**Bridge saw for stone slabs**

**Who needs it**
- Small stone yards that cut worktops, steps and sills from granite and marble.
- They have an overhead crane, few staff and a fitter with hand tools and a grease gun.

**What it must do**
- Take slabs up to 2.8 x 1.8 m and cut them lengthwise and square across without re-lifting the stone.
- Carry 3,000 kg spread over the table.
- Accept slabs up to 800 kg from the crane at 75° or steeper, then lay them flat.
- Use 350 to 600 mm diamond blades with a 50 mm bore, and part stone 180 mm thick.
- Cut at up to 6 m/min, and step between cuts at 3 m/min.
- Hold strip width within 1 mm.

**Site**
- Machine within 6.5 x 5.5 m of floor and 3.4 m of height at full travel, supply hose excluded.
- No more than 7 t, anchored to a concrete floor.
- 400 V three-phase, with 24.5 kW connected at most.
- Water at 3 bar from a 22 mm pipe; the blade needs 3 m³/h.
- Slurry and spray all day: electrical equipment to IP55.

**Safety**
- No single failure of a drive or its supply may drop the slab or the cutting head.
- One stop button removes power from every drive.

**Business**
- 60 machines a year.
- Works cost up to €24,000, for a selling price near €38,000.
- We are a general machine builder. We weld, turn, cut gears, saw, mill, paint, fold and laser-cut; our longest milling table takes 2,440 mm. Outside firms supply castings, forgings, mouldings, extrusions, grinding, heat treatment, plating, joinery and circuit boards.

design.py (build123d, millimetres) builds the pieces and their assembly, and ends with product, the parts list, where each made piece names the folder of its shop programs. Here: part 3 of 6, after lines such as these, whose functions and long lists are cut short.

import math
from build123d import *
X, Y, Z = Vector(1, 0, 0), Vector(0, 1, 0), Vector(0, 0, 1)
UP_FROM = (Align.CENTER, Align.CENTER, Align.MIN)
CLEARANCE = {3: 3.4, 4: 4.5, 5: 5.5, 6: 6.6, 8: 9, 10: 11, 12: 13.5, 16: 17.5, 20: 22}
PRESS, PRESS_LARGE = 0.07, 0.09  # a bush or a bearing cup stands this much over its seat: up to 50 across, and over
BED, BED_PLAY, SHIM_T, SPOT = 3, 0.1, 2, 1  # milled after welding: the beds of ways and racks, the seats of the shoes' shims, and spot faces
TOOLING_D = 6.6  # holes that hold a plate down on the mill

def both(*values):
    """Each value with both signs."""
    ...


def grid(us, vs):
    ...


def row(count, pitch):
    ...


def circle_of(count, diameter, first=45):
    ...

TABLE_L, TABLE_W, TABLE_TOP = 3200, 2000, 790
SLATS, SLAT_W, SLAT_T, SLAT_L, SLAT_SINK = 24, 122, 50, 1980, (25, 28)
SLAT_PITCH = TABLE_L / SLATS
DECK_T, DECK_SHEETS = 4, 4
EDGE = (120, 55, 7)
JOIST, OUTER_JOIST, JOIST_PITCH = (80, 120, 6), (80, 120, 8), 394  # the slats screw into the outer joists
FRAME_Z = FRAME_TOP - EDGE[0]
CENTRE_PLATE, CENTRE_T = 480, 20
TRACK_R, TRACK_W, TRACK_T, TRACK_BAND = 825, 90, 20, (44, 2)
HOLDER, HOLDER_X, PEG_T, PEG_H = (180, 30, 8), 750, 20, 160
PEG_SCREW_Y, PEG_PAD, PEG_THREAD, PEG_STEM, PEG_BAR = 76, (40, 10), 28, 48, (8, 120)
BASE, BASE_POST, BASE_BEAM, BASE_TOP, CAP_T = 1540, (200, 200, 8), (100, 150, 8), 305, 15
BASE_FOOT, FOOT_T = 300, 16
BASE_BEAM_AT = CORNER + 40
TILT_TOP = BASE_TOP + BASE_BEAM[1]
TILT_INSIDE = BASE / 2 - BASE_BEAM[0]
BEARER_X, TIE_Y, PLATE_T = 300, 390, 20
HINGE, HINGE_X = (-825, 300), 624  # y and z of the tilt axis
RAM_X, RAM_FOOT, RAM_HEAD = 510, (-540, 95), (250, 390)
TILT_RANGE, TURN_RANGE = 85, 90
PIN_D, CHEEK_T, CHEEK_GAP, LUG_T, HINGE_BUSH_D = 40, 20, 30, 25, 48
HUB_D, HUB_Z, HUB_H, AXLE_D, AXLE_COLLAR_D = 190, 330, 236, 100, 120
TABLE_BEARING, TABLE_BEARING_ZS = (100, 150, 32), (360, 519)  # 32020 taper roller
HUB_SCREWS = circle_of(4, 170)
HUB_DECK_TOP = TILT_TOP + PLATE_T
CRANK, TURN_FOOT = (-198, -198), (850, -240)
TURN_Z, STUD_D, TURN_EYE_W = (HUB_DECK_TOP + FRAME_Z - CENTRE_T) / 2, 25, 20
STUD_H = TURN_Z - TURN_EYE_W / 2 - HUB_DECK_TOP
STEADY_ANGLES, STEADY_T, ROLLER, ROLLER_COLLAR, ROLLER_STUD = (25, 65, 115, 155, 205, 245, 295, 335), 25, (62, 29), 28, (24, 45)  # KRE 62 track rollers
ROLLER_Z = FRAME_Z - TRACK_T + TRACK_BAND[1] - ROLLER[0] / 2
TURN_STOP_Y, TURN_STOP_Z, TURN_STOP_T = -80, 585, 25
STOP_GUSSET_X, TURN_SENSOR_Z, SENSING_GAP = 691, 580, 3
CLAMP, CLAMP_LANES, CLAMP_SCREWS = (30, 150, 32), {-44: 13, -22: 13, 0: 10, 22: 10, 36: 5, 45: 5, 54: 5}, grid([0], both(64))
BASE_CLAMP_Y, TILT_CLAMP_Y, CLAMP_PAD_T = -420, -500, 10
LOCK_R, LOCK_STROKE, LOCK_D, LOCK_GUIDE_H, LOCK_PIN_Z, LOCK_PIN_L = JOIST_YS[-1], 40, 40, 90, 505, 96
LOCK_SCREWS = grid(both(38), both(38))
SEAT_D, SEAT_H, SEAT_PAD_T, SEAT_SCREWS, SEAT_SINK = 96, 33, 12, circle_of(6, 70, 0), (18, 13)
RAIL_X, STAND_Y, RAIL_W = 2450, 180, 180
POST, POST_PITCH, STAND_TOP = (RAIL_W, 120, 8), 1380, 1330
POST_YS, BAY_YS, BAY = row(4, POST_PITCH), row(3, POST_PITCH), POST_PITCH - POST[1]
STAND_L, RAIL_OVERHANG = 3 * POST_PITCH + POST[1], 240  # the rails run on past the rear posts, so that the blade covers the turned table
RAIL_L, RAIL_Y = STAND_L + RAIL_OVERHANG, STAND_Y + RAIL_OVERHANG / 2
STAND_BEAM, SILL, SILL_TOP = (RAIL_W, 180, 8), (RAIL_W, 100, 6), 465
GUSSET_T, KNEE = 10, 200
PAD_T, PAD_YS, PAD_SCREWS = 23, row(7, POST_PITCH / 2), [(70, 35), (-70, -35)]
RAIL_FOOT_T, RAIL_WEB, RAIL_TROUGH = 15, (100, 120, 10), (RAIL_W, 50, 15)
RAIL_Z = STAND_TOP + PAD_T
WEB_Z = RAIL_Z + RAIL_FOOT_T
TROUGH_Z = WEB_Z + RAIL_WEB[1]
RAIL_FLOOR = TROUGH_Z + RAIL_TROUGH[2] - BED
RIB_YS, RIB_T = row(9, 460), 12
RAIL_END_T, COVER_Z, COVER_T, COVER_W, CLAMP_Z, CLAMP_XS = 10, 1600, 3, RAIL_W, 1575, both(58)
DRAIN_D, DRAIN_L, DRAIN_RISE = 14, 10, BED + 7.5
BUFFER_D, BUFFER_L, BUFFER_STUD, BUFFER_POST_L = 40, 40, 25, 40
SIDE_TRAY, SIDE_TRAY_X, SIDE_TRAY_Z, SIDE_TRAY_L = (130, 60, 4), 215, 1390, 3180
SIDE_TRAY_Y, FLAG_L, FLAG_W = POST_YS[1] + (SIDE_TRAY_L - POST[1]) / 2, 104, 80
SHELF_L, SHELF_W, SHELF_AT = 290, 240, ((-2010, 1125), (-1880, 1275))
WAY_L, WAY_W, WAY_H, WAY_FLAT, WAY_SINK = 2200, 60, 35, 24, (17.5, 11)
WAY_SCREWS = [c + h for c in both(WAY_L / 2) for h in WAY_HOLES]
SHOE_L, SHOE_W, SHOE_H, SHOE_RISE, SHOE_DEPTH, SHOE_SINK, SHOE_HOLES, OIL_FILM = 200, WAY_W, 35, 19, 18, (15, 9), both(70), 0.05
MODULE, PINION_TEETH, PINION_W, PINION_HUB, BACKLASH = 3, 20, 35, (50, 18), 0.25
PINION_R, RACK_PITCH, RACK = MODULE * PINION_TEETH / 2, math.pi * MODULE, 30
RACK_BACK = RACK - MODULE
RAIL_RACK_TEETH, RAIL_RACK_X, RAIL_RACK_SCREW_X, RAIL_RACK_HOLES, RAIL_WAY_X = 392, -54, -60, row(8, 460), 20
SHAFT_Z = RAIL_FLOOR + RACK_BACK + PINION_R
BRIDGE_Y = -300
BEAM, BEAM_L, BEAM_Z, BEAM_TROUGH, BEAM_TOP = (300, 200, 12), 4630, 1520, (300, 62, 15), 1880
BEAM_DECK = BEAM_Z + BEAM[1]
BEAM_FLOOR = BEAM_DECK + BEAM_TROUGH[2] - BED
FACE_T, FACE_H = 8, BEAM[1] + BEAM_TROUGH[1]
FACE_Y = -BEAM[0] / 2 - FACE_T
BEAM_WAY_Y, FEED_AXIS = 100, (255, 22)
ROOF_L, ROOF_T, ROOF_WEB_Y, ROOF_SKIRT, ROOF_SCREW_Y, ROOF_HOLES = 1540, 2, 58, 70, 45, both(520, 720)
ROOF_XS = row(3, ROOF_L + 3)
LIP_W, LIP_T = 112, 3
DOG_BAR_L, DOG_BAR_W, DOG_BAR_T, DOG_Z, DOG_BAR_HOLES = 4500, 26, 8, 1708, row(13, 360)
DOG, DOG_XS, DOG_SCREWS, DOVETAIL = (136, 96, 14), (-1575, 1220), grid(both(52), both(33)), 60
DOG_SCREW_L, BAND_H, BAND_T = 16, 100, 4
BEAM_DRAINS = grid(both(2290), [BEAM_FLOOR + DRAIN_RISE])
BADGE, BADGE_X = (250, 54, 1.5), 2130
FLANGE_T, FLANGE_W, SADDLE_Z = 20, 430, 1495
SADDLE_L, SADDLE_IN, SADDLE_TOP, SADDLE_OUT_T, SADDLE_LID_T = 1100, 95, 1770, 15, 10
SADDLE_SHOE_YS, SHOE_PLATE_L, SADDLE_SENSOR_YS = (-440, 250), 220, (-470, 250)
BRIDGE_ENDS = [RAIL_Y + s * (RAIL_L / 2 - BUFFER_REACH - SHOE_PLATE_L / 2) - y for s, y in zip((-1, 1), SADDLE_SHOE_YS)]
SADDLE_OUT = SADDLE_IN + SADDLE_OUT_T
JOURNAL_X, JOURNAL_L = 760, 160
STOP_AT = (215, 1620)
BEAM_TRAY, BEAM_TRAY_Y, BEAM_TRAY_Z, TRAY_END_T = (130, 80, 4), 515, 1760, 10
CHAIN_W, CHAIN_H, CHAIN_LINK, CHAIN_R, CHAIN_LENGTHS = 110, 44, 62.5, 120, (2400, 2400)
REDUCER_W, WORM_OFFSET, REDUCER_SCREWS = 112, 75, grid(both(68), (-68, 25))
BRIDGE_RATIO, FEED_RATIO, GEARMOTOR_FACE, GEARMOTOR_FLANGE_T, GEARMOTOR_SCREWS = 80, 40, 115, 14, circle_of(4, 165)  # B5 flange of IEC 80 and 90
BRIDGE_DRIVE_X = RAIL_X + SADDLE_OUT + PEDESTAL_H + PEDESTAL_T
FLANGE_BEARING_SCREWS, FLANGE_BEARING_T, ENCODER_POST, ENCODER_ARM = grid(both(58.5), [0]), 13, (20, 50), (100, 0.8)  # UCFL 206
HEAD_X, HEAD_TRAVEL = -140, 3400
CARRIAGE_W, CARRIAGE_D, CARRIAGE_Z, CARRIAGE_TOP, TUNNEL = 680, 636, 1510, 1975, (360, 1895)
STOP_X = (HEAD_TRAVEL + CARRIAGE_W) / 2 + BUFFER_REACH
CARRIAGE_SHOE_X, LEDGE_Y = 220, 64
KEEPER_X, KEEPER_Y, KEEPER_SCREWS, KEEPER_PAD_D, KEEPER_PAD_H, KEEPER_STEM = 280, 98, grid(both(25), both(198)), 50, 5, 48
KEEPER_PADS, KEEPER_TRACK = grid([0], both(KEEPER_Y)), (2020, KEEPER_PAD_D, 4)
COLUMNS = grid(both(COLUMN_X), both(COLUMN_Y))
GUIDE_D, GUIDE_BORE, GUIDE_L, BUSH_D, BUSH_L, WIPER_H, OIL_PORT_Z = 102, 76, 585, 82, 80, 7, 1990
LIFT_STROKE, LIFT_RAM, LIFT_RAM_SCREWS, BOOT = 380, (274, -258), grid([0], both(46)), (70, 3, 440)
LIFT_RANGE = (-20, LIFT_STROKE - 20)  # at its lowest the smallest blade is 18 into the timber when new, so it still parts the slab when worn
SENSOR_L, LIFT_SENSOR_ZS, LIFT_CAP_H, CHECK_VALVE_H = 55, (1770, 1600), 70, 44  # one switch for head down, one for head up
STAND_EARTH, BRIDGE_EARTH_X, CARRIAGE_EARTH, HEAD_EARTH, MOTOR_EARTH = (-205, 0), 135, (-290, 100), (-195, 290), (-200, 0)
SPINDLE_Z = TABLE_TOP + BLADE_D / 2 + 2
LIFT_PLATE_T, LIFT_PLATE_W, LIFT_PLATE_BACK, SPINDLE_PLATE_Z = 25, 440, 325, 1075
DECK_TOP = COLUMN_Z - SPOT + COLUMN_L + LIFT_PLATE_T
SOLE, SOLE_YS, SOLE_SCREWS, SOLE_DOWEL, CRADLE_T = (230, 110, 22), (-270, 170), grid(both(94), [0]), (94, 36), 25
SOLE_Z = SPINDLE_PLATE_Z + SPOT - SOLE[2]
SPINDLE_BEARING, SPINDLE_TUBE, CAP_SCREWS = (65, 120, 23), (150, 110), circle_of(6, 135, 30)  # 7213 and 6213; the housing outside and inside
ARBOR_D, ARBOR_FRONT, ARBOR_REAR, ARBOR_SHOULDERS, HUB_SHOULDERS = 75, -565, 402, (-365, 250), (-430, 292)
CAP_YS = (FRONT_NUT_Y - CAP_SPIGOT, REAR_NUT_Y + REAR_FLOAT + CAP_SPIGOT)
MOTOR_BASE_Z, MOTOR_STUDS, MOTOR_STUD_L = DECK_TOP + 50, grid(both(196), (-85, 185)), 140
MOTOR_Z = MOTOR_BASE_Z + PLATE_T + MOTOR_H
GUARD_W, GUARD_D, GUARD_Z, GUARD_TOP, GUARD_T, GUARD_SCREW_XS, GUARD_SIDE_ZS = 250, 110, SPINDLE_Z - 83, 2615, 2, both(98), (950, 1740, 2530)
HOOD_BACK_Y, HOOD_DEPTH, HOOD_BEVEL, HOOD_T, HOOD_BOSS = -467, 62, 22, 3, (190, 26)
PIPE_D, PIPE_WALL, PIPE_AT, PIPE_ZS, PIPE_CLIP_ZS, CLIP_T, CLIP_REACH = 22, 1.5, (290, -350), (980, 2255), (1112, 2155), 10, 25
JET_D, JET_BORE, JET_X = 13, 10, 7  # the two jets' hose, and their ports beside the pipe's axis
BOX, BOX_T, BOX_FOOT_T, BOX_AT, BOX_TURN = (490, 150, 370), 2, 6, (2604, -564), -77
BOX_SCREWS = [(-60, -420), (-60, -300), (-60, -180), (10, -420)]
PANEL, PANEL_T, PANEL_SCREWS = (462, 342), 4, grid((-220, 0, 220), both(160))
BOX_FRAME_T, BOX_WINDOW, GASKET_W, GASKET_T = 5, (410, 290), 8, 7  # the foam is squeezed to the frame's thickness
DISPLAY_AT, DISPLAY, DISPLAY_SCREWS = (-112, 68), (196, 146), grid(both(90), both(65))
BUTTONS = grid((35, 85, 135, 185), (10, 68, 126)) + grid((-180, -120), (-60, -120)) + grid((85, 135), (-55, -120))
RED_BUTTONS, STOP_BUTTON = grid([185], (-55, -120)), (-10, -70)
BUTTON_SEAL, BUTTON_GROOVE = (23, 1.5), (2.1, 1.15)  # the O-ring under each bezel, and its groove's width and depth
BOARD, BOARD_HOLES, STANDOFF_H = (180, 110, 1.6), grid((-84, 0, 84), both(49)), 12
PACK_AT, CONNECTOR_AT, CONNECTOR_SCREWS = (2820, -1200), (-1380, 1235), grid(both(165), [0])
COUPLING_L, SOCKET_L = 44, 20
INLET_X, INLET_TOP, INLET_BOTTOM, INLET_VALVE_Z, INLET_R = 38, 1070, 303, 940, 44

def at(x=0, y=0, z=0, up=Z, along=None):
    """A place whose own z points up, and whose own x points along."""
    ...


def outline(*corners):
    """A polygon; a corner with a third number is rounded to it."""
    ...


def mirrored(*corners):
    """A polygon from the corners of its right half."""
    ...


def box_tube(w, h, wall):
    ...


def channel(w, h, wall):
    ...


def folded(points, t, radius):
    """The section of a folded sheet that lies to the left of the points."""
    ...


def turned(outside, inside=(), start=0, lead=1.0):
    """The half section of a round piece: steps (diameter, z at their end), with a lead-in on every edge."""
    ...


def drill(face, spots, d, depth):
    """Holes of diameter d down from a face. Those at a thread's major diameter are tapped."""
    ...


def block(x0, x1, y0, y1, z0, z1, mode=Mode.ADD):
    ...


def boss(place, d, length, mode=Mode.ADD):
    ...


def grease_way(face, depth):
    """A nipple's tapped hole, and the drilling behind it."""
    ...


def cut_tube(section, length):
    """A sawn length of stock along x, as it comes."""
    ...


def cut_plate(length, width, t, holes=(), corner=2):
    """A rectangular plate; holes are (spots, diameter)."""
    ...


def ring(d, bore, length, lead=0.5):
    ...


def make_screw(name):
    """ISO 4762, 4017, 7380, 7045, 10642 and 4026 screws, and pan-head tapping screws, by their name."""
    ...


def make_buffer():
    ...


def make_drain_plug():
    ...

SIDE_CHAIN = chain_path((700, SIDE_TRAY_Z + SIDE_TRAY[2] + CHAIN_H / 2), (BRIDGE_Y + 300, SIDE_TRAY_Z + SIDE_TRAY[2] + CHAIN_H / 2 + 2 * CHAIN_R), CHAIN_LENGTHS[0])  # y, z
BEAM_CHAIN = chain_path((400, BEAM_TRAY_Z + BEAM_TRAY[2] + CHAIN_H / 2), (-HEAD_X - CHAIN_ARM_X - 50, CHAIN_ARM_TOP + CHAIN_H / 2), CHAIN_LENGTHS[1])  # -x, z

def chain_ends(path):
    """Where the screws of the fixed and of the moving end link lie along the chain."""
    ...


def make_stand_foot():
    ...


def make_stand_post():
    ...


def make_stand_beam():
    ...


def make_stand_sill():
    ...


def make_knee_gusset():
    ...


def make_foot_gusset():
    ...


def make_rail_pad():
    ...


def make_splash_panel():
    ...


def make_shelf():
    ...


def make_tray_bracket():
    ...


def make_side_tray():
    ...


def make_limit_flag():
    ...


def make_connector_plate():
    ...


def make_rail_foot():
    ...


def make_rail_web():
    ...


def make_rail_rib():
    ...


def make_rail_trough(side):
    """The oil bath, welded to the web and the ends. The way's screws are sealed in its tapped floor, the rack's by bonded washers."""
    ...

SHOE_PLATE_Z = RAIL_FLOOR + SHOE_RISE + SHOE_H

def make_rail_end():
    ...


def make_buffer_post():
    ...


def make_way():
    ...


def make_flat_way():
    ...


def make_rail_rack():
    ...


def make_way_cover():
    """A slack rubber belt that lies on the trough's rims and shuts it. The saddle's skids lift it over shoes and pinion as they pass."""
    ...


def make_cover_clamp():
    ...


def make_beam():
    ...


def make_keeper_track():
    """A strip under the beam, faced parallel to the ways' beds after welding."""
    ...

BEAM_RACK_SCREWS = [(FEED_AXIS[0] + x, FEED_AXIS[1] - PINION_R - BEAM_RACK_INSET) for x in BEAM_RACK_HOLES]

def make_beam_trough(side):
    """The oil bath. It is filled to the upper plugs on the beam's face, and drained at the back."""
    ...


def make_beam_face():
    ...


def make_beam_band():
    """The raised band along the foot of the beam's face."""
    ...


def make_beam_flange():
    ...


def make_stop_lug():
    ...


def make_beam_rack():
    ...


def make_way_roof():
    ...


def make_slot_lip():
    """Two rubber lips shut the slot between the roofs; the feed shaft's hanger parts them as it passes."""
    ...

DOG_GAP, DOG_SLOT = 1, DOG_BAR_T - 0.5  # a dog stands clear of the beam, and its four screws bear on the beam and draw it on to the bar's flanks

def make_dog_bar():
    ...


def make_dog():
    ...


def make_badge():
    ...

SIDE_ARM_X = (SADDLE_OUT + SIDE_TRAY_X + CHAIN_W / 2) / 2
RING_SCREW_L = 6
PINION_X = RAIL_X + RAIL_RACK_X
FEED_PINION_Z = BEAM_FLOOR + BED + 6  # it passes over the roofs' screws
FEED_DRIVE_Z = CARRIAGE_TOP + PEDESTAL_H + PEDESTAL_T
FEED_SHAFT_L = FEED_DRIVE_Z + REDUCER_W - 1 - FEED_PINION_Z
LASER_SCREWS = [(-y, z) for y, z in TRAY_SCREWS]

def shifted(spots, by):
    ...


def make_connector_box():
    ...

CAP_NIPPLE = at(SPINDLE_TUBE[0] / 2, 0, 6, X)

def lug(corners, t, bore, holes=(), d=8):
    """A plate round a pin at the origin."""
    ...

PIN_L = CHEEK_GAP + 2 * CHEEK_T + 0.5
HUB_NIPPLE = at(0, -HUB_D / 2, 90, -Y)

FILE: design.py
def make_hub():
    with BuildPart() as piece:
        _, d, width = TABLE_BEARING
        revolve(turned([(HUB_D, HUB_H)], [(d - PRESS_LARGE, TABLE_BEARING_ZS[0] + width - HUB_Z), (d - 14, TABLE_BEARING_ZS[1] - HUB_Z), (d - PRESS_LARGE, HUB_H)]), Axis.Z)
        drill(at(up=-Z), HUB_SCREWS, 8, 16)
        grease_way(HUB_NIPPLE, (HUB_D - d) / 2 + 9)
    return piece.part


def make_hub_cap():
    with BuildPart() as piece:
        Cylinder(HUB_D / 2, 6, align=UP_FROM)
        drill(at(z=6), HUB_SCREWS, CLEARANCE[8], 6)
    return piece.part


AXLE_Z = HUB_Z + 6
AXLE_STEPS = [(d, z - AXLE_Z) for d, z in ((AXLE_D, TABLE_BEARING_ZS[0] - 1), (AXLE_D - 3, TABLE_BEARING_ZS[0] + 4), (AXLE_D, TABLE_BEARING_ZS[1] + TABLE_BEARING[2]),
                                           (AXLE_COLLAR_D, FRAME_Z - CENTRE_T), (AXLE_D + 10, FRAME_Z))]


def make_axle():
    with BuildPart() as piece:
        revolve(turned(AXLE_STEPS), Axis.Z)
    return piece.part


def make_turn_bracket():
    with BuildPart() as piece:
        back = TILT_INSIDE + 20 - TURN_FOOT[0]
        extrude(outline((back, -45), (50, -45, 30), (50, 60, 30), (back, 120)), amount=PLATE_T)  # a steady post stands close in front
    return piece.part


STUD_L = STUD_H + TURN_EYE_W + 0.5


def make_turn_stud():
    with BuildPart() as piece:
        revolve(turned([(44, STUD_H - 0.2), (STUD_D - 0.05, STUD_L)]), Axis.Z)
        drill(at(z=STUD_L), [(0, 0)], 8, 18)
    return piece.part


def make_steady_post():
    foot = TILT_TOP - ROLLER_Z
    return lug([(-40, foot), (40, foot), (32, 27, 20), (-32, 27, 20)], STEADY_T, ROLLER_COLLAR)


def make_roller_stud():
    """A track roller's stud, from its shoulder at z = 0. Its eccentric collar sets the roller against the track."""
    with BuildPart() as piece:
        d, length = ROLLER_STUD
        revolve(turned([(d, 2 - STEADY_T), (ROLLER_COLLAR - 0.03, 0), (44, 3), (34, ROLLER[1] - 1), (44, ROLLER[1] + 2)], start=-length, lead=0.5), Axis.Z)
    return piece.part


def make_steady_roller():
    with BuildPart() as piece:
        d, width = ROLLER
        revolve(turned([(d, width + 1)], [(44.4, 3.05), (34.1, width - 1.05), (44.4, width + 1)], 1, 0.8), Axis.Z)
    return piece.part


def make_turn_stop():
    """An arm on the tilting frame; the index seats end the turn on its screw."""
    with BuildPart() as piece:
        high = TURN_STOP_Z - TILT_TOP
        inner, outer, tip = TILT_INSIDE + 8, BASE / 2 - 8, LOCK_R - 25
        extrude(outline((inner, 0), (outer, 0), (outer, 70, 30), (LOCK_R + 70, high + 27, 30), (tip, high + 27, 20), (tip, high - 30, 20), (inner, 30, 20)), amount=TURN_STOP_T)
        drill(at(z=TURN_STOP_T), [(LOCK_R, high)], 16, TURN_STOP_T)
    return piece.part


def make_stop_gusset():
    """It braces the turn stop, and holds the switch that sees an index seat there."""
    with BuildPart() as piece:
        high = TURN_SENSOR_Z - TILT_TOP
        extrude(outline((0, 0), (150, 0), (110, high + 23, 15), (40, high + 23, 10), (0, high)), amount=GUSSET_T)
        drill(at(z=GUSSET_T), [(-TURN_STOP_Y, high)], 18, GUSSET_T)
    return piece.part


def make_clamp_pad():
    return cut_plate(*CLAMP[:2], CLAMP_PAD_T, [(CLAMP_SCREWS, 6)])


def make_hose_clamp():
    """Both halves of a seven-way clamp, shut on four hoses and three cables."""
    with BuildPart() as piece:
        Box(*CLAMP, align=UP_FROM)
        for y, d in CLAMP_LANES.items():
            drill(at(CLAMP[0] / 2, y, CLAMP[2] / 2, X), [(0, 0)], d, CLAMP[0])
        drill(at(z=CLAMP[2]), CLAMP_SCREWS, CLEARANCE[6], CLAMP[2])
    return piece.part


LOCK_BORE = LOCK_D + 0.05


def make_lock_guide():
    return ring(76, LOCK_BORE, LOCK_GUIDE_H, 1)


def make_lock_pin():
    with BuildPart() as piece:
        r = (LOCK_D - 0.03) / 2
        revolve(Plane.XZ * outline((0, 0), (r - 1, 0), (r, 1), (r, LOCK_PIN_L - 12), (r - 4, LOCK_PIN_L), (0, LOCK_PIN_L)), Axis.Z)
        drill(at(up=-Z), [(0, 0)], 16, 28)
    return piece.part


def make_lock_barrel():
    """A short flange cylinder; its flange's face is z = 0."""
    with BuildPart() as piece:
        revolve(turned([(56, 0)], [(0, -60 - LOCK_STROKE), (40, -30), (22.1, 0)], -125, 0), Axis.Z)
        with BuildSketch():
            RectangleRounded(100, 100, 12)
            Circle(20, mode=Mode.SUBTRACT)
        extrude(amount=-14)
        drill(at(), LOCK_SCREWS, CLEARANCE[8], 14)
    return piece.part


def make_lock_rod():
    with BuildPart() as piece:
        shoulder = LOCK_PIN_Z - TILT_TOP
        revolve(turned([(39.9, -30), (22, shoulder), (16, shoulder + 22)], start=-60, lead=0), Axis.Z)
    return piece.part


def table_edge(length):
    """A channel with its flanges outward, mitred at both ends."""
    with BuildPart() as piece:
        extrude(channel(*EDGE), amount=length / 2, both=True)
        extrude(Plane.XZ * mirrored((length / 2 - EDGE[1] - 10, -10), (length / 2 + 10, EDGE[1] + 10)), amount=EDGE[0], both=True, mode=Mode.INTERSECT)
    return piece.part


def make_long_edge():
    return table_edge(TABLE_L)


def make_short_edge():
    return table_edge(TABLE_W)


def make_inner_joist():
    return cut_tube(box_tube(*JOIST), TABLE_L - 2 * EDGE[1])


def make_outer_joist():
    with BuildPart() as piece:
        extrude(box_tube(*OUTER_JOIST), amount=TABLE_L / 2 - EDGE[1], both=True)
        drill(at(z=OUTER_JOIST[1] / 2), grid(row(SLATS, SLAT_PITCH), [0]), 8, OUTER_JOIST[2])
    return piece.part


def make_nogging():
    return cut_tube(box_tube(*JOIST), JOIST_PITCH - JOIST[0])


def make_centre_plate():
    return cut_plate(CENTRE_PLATE, CENTRE_PLATE, CENTRE_T, [([(0, 0)], AXLE_D + 10.6)], 12)


TRACK_TOOLING = circle_of(12, 2 * TRACK_R + TRACK_W - 20, 15)[:3]


def make_track_quarter(milled=True):
    """Four are veed out and butt-welded into one ring. The rollers' band, at the top here, is milled after welding and left bare."""
    with BuildPart() as piece:
        with BuildSketch():
            Circle(TRACK_R + TRACK_W / 2)
            Circle(TRACK_R - TRACK_W / 2, mode=Mode.SUBTRACT)
            Rectangle(2 * TRACK_R, 2 * TRACK_R, align=Align.MIN, mode=Mode.INTERSECT)
        extrude(amount=TRACK_T)
        drill(at(z=TRACK_T), TRACK_TOOLING, TOOLING_D, TRACK_T)
        if milled:
            with BuildSketch(Plane.XY.offset(TRACK_T)):
                Circle(TRACK_R + TRACK_BAND[0] / 2)
                Circle(TRACK_R - TRACK_BAND[0] / 2, mode=Mode.SUBTRACT)
            extrude(amount=-TRACK_BAND[1], mode=Mode.SUBTRACT)
    return piece.part


def make_seat_pad():
    return cut_plate(110, 110, SEAT_PAD_T, [(SEAT_SCREWS, 10)], 10)


def make_index_seat():
    with BuildPart() as piece:
        revolve(turned([(SEAT_D, SEAT_H)], [(LOCK_D + 0.05, SEAT_H)], lead=2), Axis.Z)
        drill(at(z=SEAT_H), SEAT_SCREWS, CLEARANCE[10], SEAT_H)
        drill(at(z=SEAT_SINK[1]), SEAT_SCREWS, *SEAT_SINK)
    return piece.part


def make_deck_sheet():
    return cut_plate(TABLE_L / DECK_SHEETS - 1, TABLE_W, DECK_T, [(grid(row(SLATS // DECK_SHEETS, SLAT_PITCH), both(LOCK_R)), CLEARANCE[10])])


def make_slat():
    with BuildPart() as piece:
        Box(SLAT_L, SLAT_W, SLAT_T, align=UP_FROM)
        drill(at(z=SLAT_T), grid(both(LOCK_R), [0]), CLEARANCE[8], SLAT_T)
        drill(at(z=SLAT_T), grid(both(LOCK_R), [0]), *SLAT_SINK)
    return piece.part


def make_slat_screw():
    """DIN 6921 M8 x 35 flange screw."""
    with BuildPart() as piece:
        revolve(turned([(8, 0), (18, 1.6)], start=-35, lead=0), Axis.Z)
        with BuildSketch():
            RegularPolygon(6.5, 6, major_radius=False)
        extrude(amount=8)
    return piece.part


def make_peg_holder():
    return cut_tube(channel(*HOLDER), EDGE[0])


def make_holder_back():
    """It closes the edge channel behind a holder."""
    return cut_plate(HOLDER[0], EDGE[0] - 2 * EDGE[2], HOLDER[2])


def make_slab_peg():
    """Its tongue goes right down the holder, and the slab stands on its screw while the table tilts. For cutting it is drawn out and laid on a shelf."""
    with BuildPart() as piece:
        tongue = HOLDER[0] / 2 - HOLDER[2] - 1
        with BuildSketch():
            add(mirrored((tongue, -EDGE[0], 6), (tongue, 0), (HOLDER[0] / 2, 0), (HOLDER[0] / 2, PEG_H, 20)))
            with Locations((0, PEG_H - 35)):
                SlotOverall(100, 30, mode=Mode.SUBTRACT)
        extrude(amount=PEG_T)
        drill(at(z=PEG_T), [(0, PEG_SCREW_Y)], 20, PEG_T)
    return piece.part


PEG_BAR_Z = 10 - PEG_STEM


def make_peg_screw():
    """It is run out two turns for loading. Once the table lies flat, it is run back from the slab, and the peg lifts out unloaded."""
    with BuildPart() as piece:
        revolve(turned([(16, -PEG_THREAD), (20, -6), (16.4, 0), PEG_PAD], start=-PEG_STEM), Axis.Z)
        drill(at(8, 0, PEG_BAR_Z, X), [(0, 0)], PEG_BAR[0], 16)
    return piece.part


# ================================================================ controls and supplies

BOX_PLACE = Pos(*BOX_AT, SADDLE_TOP) * Rot(0, 0, BOX_TURN)
BOX_GLANDS = grid((-42, -2), (60, 110, 160)) + [(-42, 210)]  # in the end wall at -x
TRUNK_GLAND, GLAND = (25, 32, 14.2), (16, 22, 8.2)  # EN 62444: thread, across flats, bore


def make_box_foot():
    with BuildPart() as piece:
        saddle = BOX_PLACE.inverse() * Pos(RAIL_X, BRIDGE_Y, SADDLE_TOP)
        with BuildSketch():
            RectangleRounded(BOX[0], BOX[1], 4)
            with Locations(saddle * Pos(10, -290)):
                RectangleRounded(190, 310, 12)
        extrude(amount=BOX_FOOT_T)
        drill(saddle * at(z=BOX_FOOT_T), BOX_SCREWS, CLEARANCE[8], BOX_FOOT_T)
    return piece.part


def make_box_shell():
    with BuildPart() as piece:
        w, d, h = BOX[0] / 2, BOX[1] / 2, BOX[2]
        extrude(folded([(w, BOX_FRAME_T - d), (w, d), (-w, d), (-w, BOX_FRAME_T - d)], BOX_T, 2), amount=h)
        drill(at(0, d, h / 2, Y), BOARD_HOLES, 4.2, BOX_T)
        drill(at(-w, up=-X, along=-Y), BOX_GLANDS[:1], TRUNK_GLAND[0] + 0.4, BOX_T)
        drill(at(-w, up=-X, along=-Y), BOX_GLANDS[1:], GLAND[0] + 0.4, BOX_T)
    return piece.part


def make_box_lid():
    return cut_plate(BOX[0] - 2 * BOX_T, BOX[1] - BOX_T - BOX_FRAME_T, BOX_T, corner=3)


def round_window(by):
    return RectangleRounded(BOX_WINDOW[0] + 2 * by, BOX_WINDOW[1] + 2 * by, 4 + by, mode=Mode.PRIVATE)


def make_box_frame():
    with BuildPart() as piece:
        with BuildSketch():
            Rectangle(BOX[0], BOX[2])
            add(round_window(GASKET_W + 1), mode=Mode.SUBTRACT)
        extrude(amount=BOX_FRAME_T)
        drill(at(z=BOX_FRAME_T), PANEL_SCREWS, 4, BOX_FRAME_T)
    return piece.part


def make_box_ledge():
    """It carries the gasket, and shuts the screw holes from behind."""
    with BuildPart() as piece:
        with BuildSketch():
            RectangleRounded(*PANEL, 6)
            add(round_window(0), mode=Mode.SUBTRACT)
        extrude(amount=BOX_T)
    return piece.part


def make_box_gasket():
    with BuildPart() as piece:
        with BuildSketch():
            add(round_window(GASKET_W))
            add(round_window(0), mode=Mode.SUBTRACT)
        extrude(amount=GASKET_T)
    return piece.part


def make_panel():
    with BuildPart() as piece:
        with BuildSketch():
            RectangleRounded(*PANEL, 6)
            with Locations(DISPLAY_AT):
                RectangleRounded(DISPLAY[0] - 28, DISPLAY[1] - 28, 2, mode=Mode.SUBTRACT)
        extrude(amount=PANEL_T)
        for spots, d in ((PANEL_SCREWS, CLEARANCE[4]), (shifted(DISPLAY_SCREWS, DISPLAY_AT), 4), (BUTTONS + RED_BUTTONS + [STOP_BUTTON], 22.4)):  # IEC 60947 22 mm holes
            drill(at(z=PANEL_T), spots, d, PANEL_T)
    return piece.part


def make_display():
    with BuildPart() as piece:
        with BuildSketch():
            RectangleRounded(*DISPLAY, 6)
        extrude(amount=6)
        with BuildSketch():
            RectangleRounded(DISPLAY[0] - 29, DISPLAY[1] - 29, 2)
        extrude(amount=-40)
        block(-77, 77, -50, 50, 4, 6, Mode.SUBTRACT)
        drill(at(z=6), DISPLAY_SCREWS, CLEARANCE[4], 6)
    return piece.part


def make_screen():
    with BuildPart() as piece:
        block(-77, 77, -50, 50, 4, 5.5)
    return piece.part


def make_button(head):
    """A 22 mm push button with its contact block; the panel's face is z = 0."""
    with BuildPart() as piece:
        revolve(turned([(20, -16), (22, 0), (29, 7), *([(18, 16), (head, 28)] if head > 29 else [(head, 11)])], start=-45, lead=0), Axis.Z)
        bore, (width, depth) = BUTTON_SEAL[0], BUTTON_GROOVE
        revolve(turned([(bore + 2 * width, depth)], [(bore, depth)], lead=0), Axis.Z, mode=Mode.SUBTRACT)
    return piece.part


def make_gland(d, flats, bore):
    with BuildPart() as piece:
        revolve(turned([(d, 0), (flats, 6), (flats - 4, 26)], [(bore, 26)], -12), Axis.Z)
    return piece.part


def make_board():
    return cut_plate(*BOARD, [(BOARD_HOLES, 3.2)], 3)


def make_tank():
    with BuildPart() as piece:
        block(-170, 170, -270, 270, 110, 440)
        block(-167, 167, -267, 267, 113, 440, Mode.SUBTRACT)
        block(-180, 180, -280, 280, 440, 448)
        for x, y in grid(both(150), both(250)):
            block(x - 20, x + 20, y - 20, y + 20, 0, 110)
            block(x - 20, x + 20, y - 55, y + 55, 0, 6)
            drill(at(z=6), [(x, y + math.copysign(38, y))], CLEARANCE[10], 6)
        boss(at(-100, 10, 448), 60, 50)
    return piece.part


def make_pump_motor():
    with BuildPart() as piece:
        revolve(turned([(250, 14), (150, 40), (180, 250), (196, 340)], lead=4), Axis.Z)
        with Locations((0, 0, 45)), PolarLocations(92, 24):
            Box(14, 4, 200, align=UP_FROM)
        block(80, 145, -50, 50, 90, 190)
    return piece.part


def make_valve_stack():
    with BuildPart() as piece:
        block(-40, 40, -115, 115, 0, 80)
        for y in row(4, 56):
            block(-36, 36, y - 23, y + 23, 80, 175)
            boss(at(-105, y, 148, X), 44, 210)
            for x in both(70):
                block(x - 14, x + 14, y - 14, y + 14, 160, 205)
    return piece.part


def make_gauge():
    with BuildPart() as piece:
        boss(at(), 14, 70)
        boss(at(-14, 0, 95, X), 64, 28)
    return piece.part


def bent_pipe(*points):
    with BuildPart() as piece:
        with BuildLine() as path:
            FilletPolyline(*points, radius=INLET_R)
        with BuildSketch(Plane(points[0], z_dir=Vector(points[1]) - Vector(points[0]))):
            Circle(PIPE_D / 2)
            Circle(PIPE_D / 2 - PIPE_WALL, mode=Mode.SUBTRACT)
        sweep(path=path.wire())
    return piece.part


INLET_SOCKET = 20  # the pipes end this far from a valve's middle
INLET_PIPE = [(0, 0, INLET_SOCKET), (0, 0, INLET_TOP - INLET_VALVE_Z), (-102, 0, INLET_TOP - INLET_VALVE_Z)]
DOWN_PIPE = [(0, 0, -INLET_SOCKET), (0, 0, INLET_BOTTOM - INLET_VALVE_Z), (150, 0, INLET_BOTTOM - INLET_VALVE_Z)]


def make_inlet_pipe():
    return bent_pipe(*INLET_PIPE)


def make_down_pipe():
    return bent_pipe(*DOWN_PIPE)


def make_hose_coupling():
    """A 22 mm press socket below z = 0, and a ferrule on the hose above it."""
    with BuildPart() as piece:
        end = COUPLING_L - SOCKET_L
        revolve(turned([(27, end)], [(PIPE_D, 0), (16, end)], -SOCKET_L, 0.5), Axis.Z)
    return piece.part


def make_jet_splitter():
    """A 22 mm press socket below z = 0, and a port for each jet above it."""
    with BuildPart() as piece:
        revolve(turned([(30, SOCKET_L)], [(PIPE_D, 0), (18, 8), (0, SOCKET_L)], -SOCKET_L, 0.5), Axis.Z)
        drill(at(z=SOCKET_L), grid(both(JET_X), [0]), JET_BORE, SOCKET_L)
    return piece.part


def make_valve_body(solenoid):
    """A water valve with two 22 mm press sockets, along z."""
    with BuildPart() as piece:
        revolve(turned([(30, -18), (40, 18), (30, 42)], [(PIPE_D, -INLET_SOCKET), (19, INLET_SOCKET), (PIPE_D, 42)], -42), Axis.Z)
        boss(at(y=-17, up=-Y), *((44, 60) if solenoid else (16, 17)))
        if not solenoid:
            block(-4, 4, -40, -34, -4, 4)
            boss(at(y=-40, up=-Y), 14, 6)
    return piece.part


def make_valve_handle():
    with BuildPart() as piece:
        extrude(Plane.XZ.offset(34) * outline((-30, -14, 8), (50, -9, 6), (50, 9, 6), (-30, 14, 8)), amount=6)
        block(-4, 4, -40, -34, -4, 4, Mode.SUBTRACT)
    return piece.part


# ================================================================ where the pieces stand

WORLD = [Location()]
STANDS, RAILS = ([Pos(RAIL_X, y), Pos(-RAIL_X, y) * Rot(0, 0, 180)] for y in (STAND_Y, RAIL_Y))
SADDLES = [Pos(RAIL_X, BRIDGE_Y), Pos(-RAIL_X, BRIDGE_Y) * Rot(0, 0, 180)]
RIGHT_STAND, LEFT_STAND, RIGHT_SADDLE = STANDS[:1], STANDS[1:], SADDLES[:1]
BRIDGE, HEAD = [Pos(0, BRIDGE_Y)], [Pos(HEAD_X, BRIDGE_Y)]
HALF_TURNS, QUARTER_TURNS = [Rot(0, 0, a) for a in (0, 180)], [Rot(0, 0, a) for a in (0, 90, 180, 270)]
SIDES = (1, -1)


def meshing(offset):
    """The turn that puts a pinion's tooth in the nearest gap of a rack whose middle lies so far off."""
    return math.degrees((offset % RACK_PITCH - RACK_PITCH / 2) / PINION_R)


CROSS = [Pos(0, BRIDGE_Y, SHAFT_Z) * Rot(meshing(RAIL_Y - BRIDGE_Y), 0, 0)]
FEED = [HEAD[0] * Pos(*FEED_AXIS, FEED_PINION_Z) * Rot(0, 0, meshing(-HEAD_X))]
PINIONS = [CROSS[0] * at(s * (PINION_X - PINION_W / 2), 0, 0, X * s, Z) for s in SIDES] + FEED
REDUCERS = [BRIDGE[0] * at(BRIDGE_DRIVE_X + REDUCER_W, 0, SHAFT_Z, -X, -Y), HEAD[0] * at(*FEED_AXIS, FEED_DRIVE_Z + REDUCER_W, -Z, Y)]
GEARMOTORS = [r * at(GEARMOTOR_FACE, WORM_OFFSET, REDUCER_W / 2, X) for r in REDUCERS]
FLANGE_BEARING = [SADDLES[1] * at(SADDLE_OUT, 0, SHAFT_Z, X)]

ENCODER = [FLANGE_BEARING[0] * Pos(0, 0, ENCODER_POST[1])]
SHOE_PLATES = [saddle * at(0, s * y, SHOE_PLATE_Z, Z, Y) for saddle, s in zip(SADDLES, SIDES) for y in SADDLE_SHOE_YS]
SHOES = [plate * Pos(0, -RAIL_WAY_X, -SHOE_H) for plate in SHOE_PLATES]
SHOES += [HEAD[0] * at(x, y, BEAM_FLOOR + SHOE_RISE) for x, y in grid(both(CARRIAGE_SHOE_X), both(BEAM_WAY_Y))]
ROOFS = [BRIDGE[0] * Pos(x, 0, BEAM_FLOOR + BED) * turn for x in ROOF_XS for turn in HALF_TURNS]
DOGS = [BRIDGE[0] * at(x, FACE_Y - DOG_GAP, DOG_Z, -Y) for x in DOG_XS]
LIFT_RAMS = [HEAD[0] * Pos(x, LIFT_RAM[1]) for x in both(LIFT_RAM[0])]
SPINDLE, MOTOR = [HEAD[0] * at(z=SPINDLE_Z, up=Y)], [HEAD[0] * at(z=MOTOR_Z, up=Y)]  # their z is the bridge's y
SOLES = [HEAD[0] * Pos(0, y, SOLE_Z) for y in SOLE_YS]
SEAL_CAPS = [HEAD[0] * at(0, y, SPINDLE_Z, -Y * s) for y, s in zip(CAP_YS, SIDES)]
FRONT_BEARINGS = [at(z=ARBOR_SHOULDERS[0] - k * SPINDLE_BEARING[2], up=-Z) for k in (0, 1)]
HOOD = [HEAD[0] * at(0, HOOD_BACK_Y, SPINDLE_Z, -Y)]
GUARD = [HEAD[0] * Pos(0, LIFT_PLATE_BACK, GUARD_Z)]
INLET = [STANDS[0] * Pos(INLET_X, -STAND_L / 2 - CLIP_REACH, INLET_VALVE_Z)]
CLIPS = [HEAD[0] * Pos(*PIPE_AT, z) for z in PIPE_CLIP_ZS] + [INLET[0] * at(0, 0, z, Z, -Y) for z in (-110, -240)]
COLLARS = [HEAD[0] * at(*PIPE_AT, switch - z, Z, -Y) for switch, z in zip(LIFT_SENSOR_ZS, (LIFT_RANGE[0] + 3, LIFT_RANGE[1] - 3 + 16))]  # each meets its own switch 3 before the stroke ends
GUIDES = [HEAD[0] * at(x, y, CARRIAGE_Z, Z, X * -math.copysign(1, x)) for x, y in COLUMNS]
OIL_PORTS = [guide * at(GUIDE_D / 2, 0, OIL_PORT_Z - CARRIAGE_Z, X) for guide in GUIDES]
CHAINS = [at(RAIL_X + SIDE_TRAY_X, up=X), BRIDGE[0] * at(y=BEAM_TRAY_Y, up=Y, along=-X)]
PINS = [at(s * (x - CHEEK_GAP / 2 - CHEEK_T), *yz, X * s) for x, yz in ((HINGE_X, HINGE), (RAM_X, RAM_FOOT), (RAM_X, RAM_HEAD)) for s in SIDES]
TILT_WAY = (Vector(0, *RAM_HEAD) - Vector(0, *RAM_FOOT)).normalized()
TILT_RAMS = [at(s * RAM_X, *RAM_FOOT, TILT_WAY, -X * s) for s in SIDES]
TURN_WAY = (Vector(CRANK) - Vector(TURN_FOOT)).normalized()
TURN = [at(*TURN_FOOT, TURN_Z, TURN_WAY, Z)]
STUDS = [at(*TURN_FOOT, HUB_DECK_TOP), at(*CRANK, FRAME_Z - CENTRE_T, -Z)]
LOCK = [Pos(0, LOCK_R, TILT_TOP)]
SEATS = [Rot(0, 0, -a) * Pos(0, LOCK_R, FRAME_Z - SEAT_PAD_T) for a in (0, TURN_RANGE)]
TURN_STOPS = [at(s * LOCK_R, TURN_STOP_Y - TURN_STOP_T, TURN_STOP_Z, -Y) for s in SIDES]
TURN_SENSORS = [at(s * (LOCK_R + SEAT_D / 2 + SENSING_GAP), 0, TURN_SENSOR_Z, X * s) for s in SIDES]  # a seat stands before the right one at 0 degrees only, before the left one at 90 only
STEADIES = [Rot(0, 0, a) * at(TRACK_R - ROLLER[1] / 2 - 1, 0, ROLLER_Z, X) for a in STEADY_ANGLES]
SHELVES = [STANDS[0] * at(-(RAIL_W + SHELF_L) / 2, y, z) for y, z in SHELF_AT]
PEGS = [shelf * at((PEG_H - EDGE[0]) / 2, along=Y) for shelf in SHELVES]
PEG_SCREWS = [peg * at(0, PEG_SCREW_Y, 0, -Z) for peg in PEGS]
HOSE_CLAMPS = [at(BASE_BEAM_AT, BASE_CLAMP_Y, BASE_TOP - CAP_T - BASE_BEAM[1] - CLAMP_PAD_T, -Z, -X), at((BASE - BASE_BEAM[0]) / 2, TILT_CLAMP_Y, TILT_TOP + CLAMP_PAD_T)]
COUPLINGS = [INLET[0] * at(*INLET_PIPE[-1], -X), HEAD[0] * at(*PIPE_AT, PIPE_ZS[1])]
SIDE_ARM = Pos(RAIL_X + SIDE_ARM_X, chain_ends(SIDE_CHAIN)[1], SIDE_CHAIN[-1][1] - CHAIN_H / 2)
EARTHS = [STANDS[0] * at(RAIL_W / 2 + 10, *CONNECTOR_AT, X) * at(*STAND_EARTH, 0, Z, -Y), SIDE_ARM * at(BRIDGE_EARTH_X - SIDE_ARM_X, along=-Y),
          HEAD[0] * at(*CARRIAGE_EARTH, CARRIAGE_TOP, Z, -X), HEAD[0] * at(*HEAD_EARTH, DECK_TOP, Z, -X), HEAD[0] * at(*MOTOR_EARTH, MOTOR_BASE_Z + PLATE_T, Z, -X)]
CONTROL = [BOX_PLACE * Pos(0, 0, BOX_FOOT_T)]
FRONT = [CONTROL[0] * at(0, -BOX[1] / 2, BOX[2] / 2, -Y)]
BACK = [CONTROL[0] * at(0, BOX[1] / 2, BOX[2] / 2, -Y)]
GLANDS = [CONTROL[0] * at(-BOX[0] / 2, up=-X, along=-Y) * Pos(*spot) for spot in BOX_GLANDS]
PACK = [Pos(*PACK_AT)]
PLACED = {}  # for each piece, the place and the box of each copy


def copies(name, piece, frames, spots=WORLD):
    """The piece at each spot in each frame."""
    box = piece.bounding_box()
    places = [frame * spot for frame in frames for spot in spots]
    for place in places:
        corners = [tuple((place * Pos(x, y, z)).position) for x in (box.min.X, box.max.X) for y in (box.min.Y, box.max.Y) for z in (box.min.Z, box.max.Z)]
        PLACED.setdefault(name, []).append((place, [(min(c), max(c)) for c in zip(*corners)]))
    return [place * piece for place in places]


def screws(name, frames, spots=WORLD):
    return copies(name, make_screw(SCREWS[name]), frames, spots)


def on(face, spots):
    return [face * Pos(*spot) for spot in spots]


def upright(x, y, z, u, v, t):
    """A plate's place: its x along u, its y along v, and its thickness about the point."""
    return at(x, y, z, u.cross(v), u) * Pos(0, 0, -t / 2)


def cheeks(x, yz):
    return [at(s * x + offset, *yz, X) for s in SIDES for offset in (CHEEK_GAP / 2, -CHEEK_GAP / 2 - CHEEK_T)]


SCREWS = {
    "Rail screw": "ISO4017 M12x35", "Rail way screw": "ISO4762 M10x35", "Flat way screw": "ISO4762 M10x20", "Rail rack screw": "ISO4017 M8x25", "Clamp screw": "ISO7380 M6x16", "Connector screw": "ISO4762 M8x14",
    "Beam way screw": "ISO4762 M10x35", "Beam rack screw": "ISO4762 M8x40", "Roof screw": "ISO7380 M6x12", "Bar screw": "ISO10642 M5x16", "Dog screw": f"ISO7380 M8x{DOG_SCREW_L}",
    "Flange screw": "ISO4762 M16x40", "Shoe screw": "ISO4762 M8x25", "Plummer screw": "ISO7380 M8x25", "Pinion screw": "ISO4026 M8x10", "Ring screw": f"ISO4026 M6x{RING_SCREW_L}", "Shaft screw": "ISO4762 M8x20",
    "Reducer screw": "ISO4762 M8x130", "Gearmotor screw": "ISO4762 M10x25", "Encoder screw": "ISO4762 M5x12", "Bearing screw": "ISO4017 M12x30", "Shield screw": "ISO7380 M8x16", "Laser screw": "ISO4762 M8x20",
    "Tray screw": "ISO4762 M8x25", "Chain foot screw": "ISO7380 M6x16", "Chain head screw": "ISO7380 M6x12", "Keeper screw": "ISO4762 M10x35", "Barrel screw": "ISO4762 M10x30",
    "Valve screw": "ISO4762 M6x55", "Junction screw": "ISO4762 M6x16", "Oiler screw": "ISO4762 M6x16", "Column screw": "ISO4762 M20x60", "Sole screw": "ISO4762 M16x45",
    "Cap screw": "ISO4762 M6x25", "Pulley screw": "ISO4017 M16x30", "Motor screw": "ISO4017 M12x60", "Guard screw": "ISO7380 M8x16", "Cover screw": "TAPPING 4.8x13",
    "Fascia screw": "ISO4762 M8x35", "Hood screw": "ISO7380 M8x16", "Shell screw": "ISO4017 M8x16", "Clip screw": "ISO4026 M6x8", "Collar screw": "ISO4026 M6x10",
    "Pin screw": "ISO4017 M8x25", "Hub screw": "ISO4762 M8x16", "Stud screw": "ISO4762 M8x16", "Lock screw": "ISO4762 M8x30", "Seat screw": "ISO4762 M10x30",
    "Stop screw": "ISO4017 M16x80", "Hose clamp screw": "ISO4762 M6x40", "Earth screw": "ISO4017 M8x10",
    "Box screw": "ISO4762 M8x16", "Panel screw": "ISO7380 M4x8", "Display screw": "ISO7380 M4x10", "Board screw": "ISO7045 M3x6",
}
# Screws that clamp less than their own diameter, and those that seal the oil troughs' tapped floors, are bought with a thread-lock coating to DIN 267-27.
LOCKED_SCREWS = (
    "Connector screw", "Shaft screw", "Encoder screw", "Shield screw", "Laser screw", "Chain head screw", "Junction screw", "Pulley screw", "Guard screw", "Hood screw", "Shell screw",
    "Hub screw", "Stud screw", "Box screw", "Board screw", "Rail way screw", "Flat way screw", "Beam way screw", "Beam rack screw", "Roof screw",
)

if __name__ == "__main__":
    rail_end, cover_end = RAIL_L / 2, RAIL_L / 2 + RAIL_END_T + COVER_T
    guide_top, keeper_pads = CARRIAGE_Z + GUIDE_L, [(x + u, v) for x in both(KEEPER_X) for u, v in KEEPER_PADS]
    buffer_posts = [f * at(0, s * rail_end, SHOE_PLATE_Z + PLATE_T / 2, -Y * s) for f in RAILS for s in SIDES] + [BRIDGE[0] * at(s * STOP_X, *STOP_AT, -X * s) for s in SIDES]
    tube_xs, holders = row(3, 2 * JOURNAL_X), [at(x, -TABLE_W / 2, FRAME_Z + EDGE[0] / 2) for x in both(HOLDER_X)]
    chain_feet = [c * at(chain_ends(path)[0], path[0][1] - CHAIN_H / 2 + 4, 0, Y) for c, path in zip(CHAINS, (SIDE_CHAIN, BEAM_CHAIN))]
    chain_heads = [c * at(chain_ends(path)[1], path[-1][1] - CHAIN_H / 2 + 4, 0, Y) for c, path in zip(CHAINS, (SIDE_CHAIN, BEAM_CHAIN))]
    shaft_ends = [CROSS[0] * at(BRIDGE_DRIVE_X + REDUCER_W, up=X), FEED[0] * Pos(0, 0, FEED_SHAFT_L + 1)]
    laser_place = RIGHT_SADDLE[0] * at(-SADDLE_IN - FLANGE_T, LASER_SCREWS[0][0], (LASER_SCREWS[0][1] + LASER_SCREWS[1][1]) / 2, -X, -Z)
    sensor_brackets = [RIGHT_SADDLE[0] * upright(SADDLE_OUT, y, SADDLE_Z + 9, X, Y, 8) for y in SADDLE_SENSOR_YS]
    sensor_brackets += [HEAD[0] * upright(s * CARRIAGE_W / 2, -200, DOG_Z, X * s, Z * s, 8) for s in SIDES] + [HEAD[0] * upright(328, -CARRIAGE_D / 2, z, -Y, -Z, 8) for z in LIFT_SENSOR_ZS]
    sensor_brackets += [upright(BEARER_X, BASE_BEAM_AT - BASE_BEAM[0] / 2, BASE_TOP - SENSING_GAP - 40, -Y, -X, 8)]  # table down: it sees a bearer of the tilting frame
    sensors = [b * Pos(32, 0, -reach) for b, reach in zip(sensor_brackets, (38, 38, 20, 20, 11, 11, 36))] + TURN_SENSORS
    switch_nuts = [b * Pos(32, 0, 8) for b in sensor_brackets] + [at(s * (STOP_GUSSET_X - GUSSET_T / 2), 0, TURN_SENSOR_Z, -X * s) for s in SIDES]
    flag_ys = [end + y + s * (FLAG_W / 2 - 4) for end, y, s in zip(BRIDGE_ENDS, SADDLE_SENSOR_YS, (-1, 1))]
    rack_screws, way_halves = [at(RAIL_RACK_SCREW_X, y, TROUGH_Z, -Z) for y in RAIL_RACK_HOLES], [at(x) for x in both(WAY_L / 2)]
    rail_ways = [rail * at(RAIL_WAY_X, 0, RAIL_FLOOR, Z, Y) for rail in RAILS]
    drains = [rail * at(0, s * (rail_end + RAIL_END_T), RAIL_FLOOR + DRAIN_RISE, Y * s) for rail in RAILS for s in SIDES] + [BRIDGE[0] * at(x, BEAM[0] / 2, z, Y) for x, z in BEAM_DRAINS]
    nipples = [pin * Pos(0, 0, PIN_L) for pin in PINS] + [Pos(0, 0, HUB_Z) * HUB_NIPPLE] + [cap * CAP_NIPPLE for cap in SEAL_CAPS]
    assembly = Compound(children=[
        *copies("Stand foot", make_stand_foot(), STANDS, [at(y=y) for y in POST_YS]),  # Stand foot
        *copies("Stand post", make_stand_post(), STANDS, [at(0, y, (STAND_TOP + FOOT_T) / 2, Y, Z) for y in POST_YS]),  # Stand post
        *copies("Stand beam", make_stand_beam(), STANDS, [at(0, y, STAND_TOP - STAND_BEAM[1] / 2, Z, Y) for y in BAY_YS]),  # Stand beam
        *copies("Stand sill", make_stand_sill(), STANDS, [at(0, y, SILL_TOP - SILL[1] / 2, Z, Y) for y in BAY_YS]),  # Stand sill
        *copies("Knee gusset", make_knee_gusset(), STANDS, [upright(0, y + s * BAY / 2, z, -Y * s, v, GUSSET_T) for y in BAY_YS for s in SIDES for z, v in ((SILL_TOP, Z), (STAND_TOP - STAND_BEAM[1], -Z))]),  # Knee gusset
        *copies("Foot gusset", make_foot_gusset(), STANDS, [upright(s * RAIL_W / 2, y, FOOT_T, X * s, Z, GUSSET_T) for y in POST_YS for s in SIDES]),  # Foot gusset
        *copies("Rail pad", make_rail_pad(), STANDS, [at(0, y, STAND_TOP) for y in PAD_YS]),  # Rail pad
        *copies("Splash panel", make_splash_panel(), LEFT_STAND, [at(RAIL_W / 2, y, 810, X) for y in BAY_YS]),  # Splash panel
        *copies("Shelf", make_shelf(), SHELVES),  # Shelf
        *copies("Tray bracket", make_tray_bracket(), RIGHT_STAND, [upright(RAIL_W / 2, y, STAND_TOP, X, Z, GUSSET_T) for y in POST_YS[1:]]),  # Tray bracket
        *copies("Side tray", make_side_tray(), RIGHT_STAND, [at(SIDE_TRAY_X, SIDE_TRAY_Y, SIDE_TRAY_Z, Z, Y)]),  # Side tray
        *copies("Limit flag", make_limit_flag(), WORLD, [at(RAIL_X + (RAIL_WEB[0] + FLAG_L) / 2, y, SIDE_TRAY_Z + SIDE_TRAY[1] + 2) for y in flag_ys]),  # Limit flag
        *copies("Connector plate", make_connector_plate(), RIGHT_STAND, [at(RAIL_W / 2, *CONNECTOR_AT, X)]),  # Connector plate
        *copies("Connector box", make_connector_box(), RIGHT_STAND, [at(RAIL_W / 2 + 10, *CONNECTOR_AT, X)]),  # Connector box
        *screws("Connector screw", RIGHT_STAND, on(at(RAIL_W / 2 + 15, *CONNECTOR_AT, X), CONNECTOR_SCREWS)),  # Connector screw
        *copies("Rail foot", make_rail_foot(), WORLD, [at(s * RAIL_X, RAIL_Y, RAIL_Z, Z, Y) for s in SIDES]),  # Rail foot
        *copies("Rail web", make_rail_web(), RAILS, [at(0, 0, WEB_Z + RAIL_WEB[1] / 2, Z, Y)]),  # Rail web
        *copies("Rail rib", make_rail_rib(), STANDS, [upright(-(RAIL_W + RAIL_WEB[0]) / 4, y, WEB_Z + RAIL_WEB[1] / 2, X, Z, RIB_T) for y in RIB_YS]),  # Rail rib
        *screws("Rail screw", STANDS, [at(u, y + v, WEB_Z) for y in PAD_YS for u, v in PAD_SCREWS]),  # Rail screw
        *copies("Rail trough", make_rail_trough(1), RAILS, [at(0, 0, TROUGH_Z, Z, Y)]),  # Rail trough
        *copies("Rail trough extension", make_rail_trough(-1), RAILS, [at(0, 0, TROUGH_Z, Z, Y)]),  # Rail trough extension
        *copies("Rail end", make_rail_end(), RAILS, [at(0, s * rail_end, WEB_Z, Y * s, -X * s) for s in SIDES]),  # Rail end
        *copies("Rail rack", make_rail_rack(), RAILS, [at(RAIL_RACK_X, 0, RAIL_FLOOR + RACK_BACK, Z, Y)]),  # Rail rack
        *copies("Sealing washer", ring(14, 8.7, 1, 0), RAILS, rack_screws),  # Sealing washer
        *screws("Rail rack screw", RAILS, [place * Pos(0, 0, 1) for place in rack_screws]),  # Rail rack screw
        *copies("Drain plug", make_drain_plug(), drains),  # Drain plug
        *copies("Way", make_way(), rail_ways[:1] + on(BRIDGE[0] * at(z=BEAM_FLOOR), grid([0], both(BEAM_WAY_Y))), way_halves),  # Way
        *copies("Flat way", make_flat_way(), rail_ways[1:], way_halves),  # Flat way
        *screws("Rail way screw", rail_ways[:1], on(at(z=WAY_H - WAY_SINK[1]), grid(WAY_SCREWS, [0]))),  # Rail way screw
        *screws("Flat way screw", rail_ways[1:], on(at(z=SHOE_RISE - WAY_SINK[1]), grid(WAY_SCREWS, [0]))),  # Flat way screw
        *copies("Buffer post", make_buffer_post(), buffer_posts),  # Buffer post
        *copies("Buffer", make_buffer(), buffer_posts, [at(z=BUFFER_POST_L)]),  # Buffer
        *copies("Way cover", make_way_cover(), RAILS, [at(z=COVER_Z)]),  # Way cover
        *copies("Cover clamp", make_cover_clamp(), RAILS, [at(0, s * cover_end, CLAMP_Z, Y * s) for s in SIDES]),  # Cover clamp
        *screws("Clamp screw", RAILS, [at(x, s * (cover_end + 4), CLAMP_Z, Y * s) for s in SIDES for x in CLAMP_XS]),  # Clamp screw

        *copies("Beam", make_beam(), BRIDGE, [at(z=BEAM_Z + BEAM[1] / 2)]),  # Beam
        *copies("Beam trough", make_beam_trough(1), BRIDGE, [at(z=BEAM_DECK)]),  # Beam trough
        *copies("Beam trough extension", make_beam_trough(-1), BRIDGE, [at(z=BEAM_DECK)]),  # Beam trough extension
        *copies("Keeper track", make_keeper_track(), BRIDGE, on(at(z=BEAM_Z, up=-Z), grid(both(KEEPER_TRACK[0] / 2), both(KEEPER_Y)))),  # Keeper track
        *copies("Beam face", make_beam_face(), BRIDGE, [at(0, -BEAM[0] / 2, BEAM_Z + FACE_H / 2, -Y)]),  # Beam face
        *copies("Beam band", make_beam_band(), BRIDGE, [at(0, FACE_Y, BEAM_Z + BAND_H / 2, -Y)]),  # Beam band
        *copies("Beam flange", make_beam_flange(), BRIDGE, [at(s * BEAM_L / 2, 0, SADDLE_Z, X * s, Y * s) for s in SIDES]),  # Beam flange
        *copies("Stop lug", make_stop_lug(), BRIDGE, [at(s * STOP_X, BEAM[0] / 2, STOP_AT[1], X * s) for s in SIDES]),  # Stop lug
        *screws("Beam way screw", BRIDGE, on(at(z=BEAM_FLOOR + WAY_H - WAY_SINK[1]), grid(WAY_SCREWS, both(BEAM_WAY_Y)))),  # Beam way screw
        *copies("Beam rack", make_beam_rack(), BRIDGE, [at(FEED_AXIS[0], FEED_AXIS[1] - PINION_R, BEAM_FLOOR + RACK / 2, Y)]),  # Beam rack
        *screws("Beam rack screw", BRIDGE, on(at(z=BEAM_FLOOR + RACK), BEAM_RACK_SCREWS)),  # Beam rack screw
        *copies("Way roof", make_way_roof(), ROOFS),  # Way roof
        *screws("Roof screw", ROOFS, on(at(z=ROOF_T), grid(ROOF_HOLES, [ROOF_SCREW_Y]))),  # Roof screw
        *copies("Slot lip", make_slot_lip(), BRIDGE, [at(0, FEED_AXIS[1], BEAM_TOP), at(0, FEED_AXIS[1], BEAM_TOP + LIP_T, -Z)]),  # Slot lip
        *copies("Badge", make_badge(), BRIDGE, [at(x, FACE_Y, BEAM_TOP - ROOF_SKIRT / 2 - 4, -Y) for x in both(BADGE_X)]),  # Badge
        *copies("Dog bar", make_dog_bar(), BRIDGE, [at(0, FACE_Y, DOG_Z, -Y)]),  # Dog bar
        *screws("Bar screw", BRIDGE, [at(x, FACE_Y - DOG_BAR_T, DOG_Z, -Y) for x in DOG_BAR_HOLES]),  # Bar screw
        *copies("Dog", make_dog(), DOGS),  # Dog
        *screws("Dog screw", DOGS, on(at(z=DOG_SCREW_L - DOG_GAP), DOG_SCREWS)),  # Dog screw
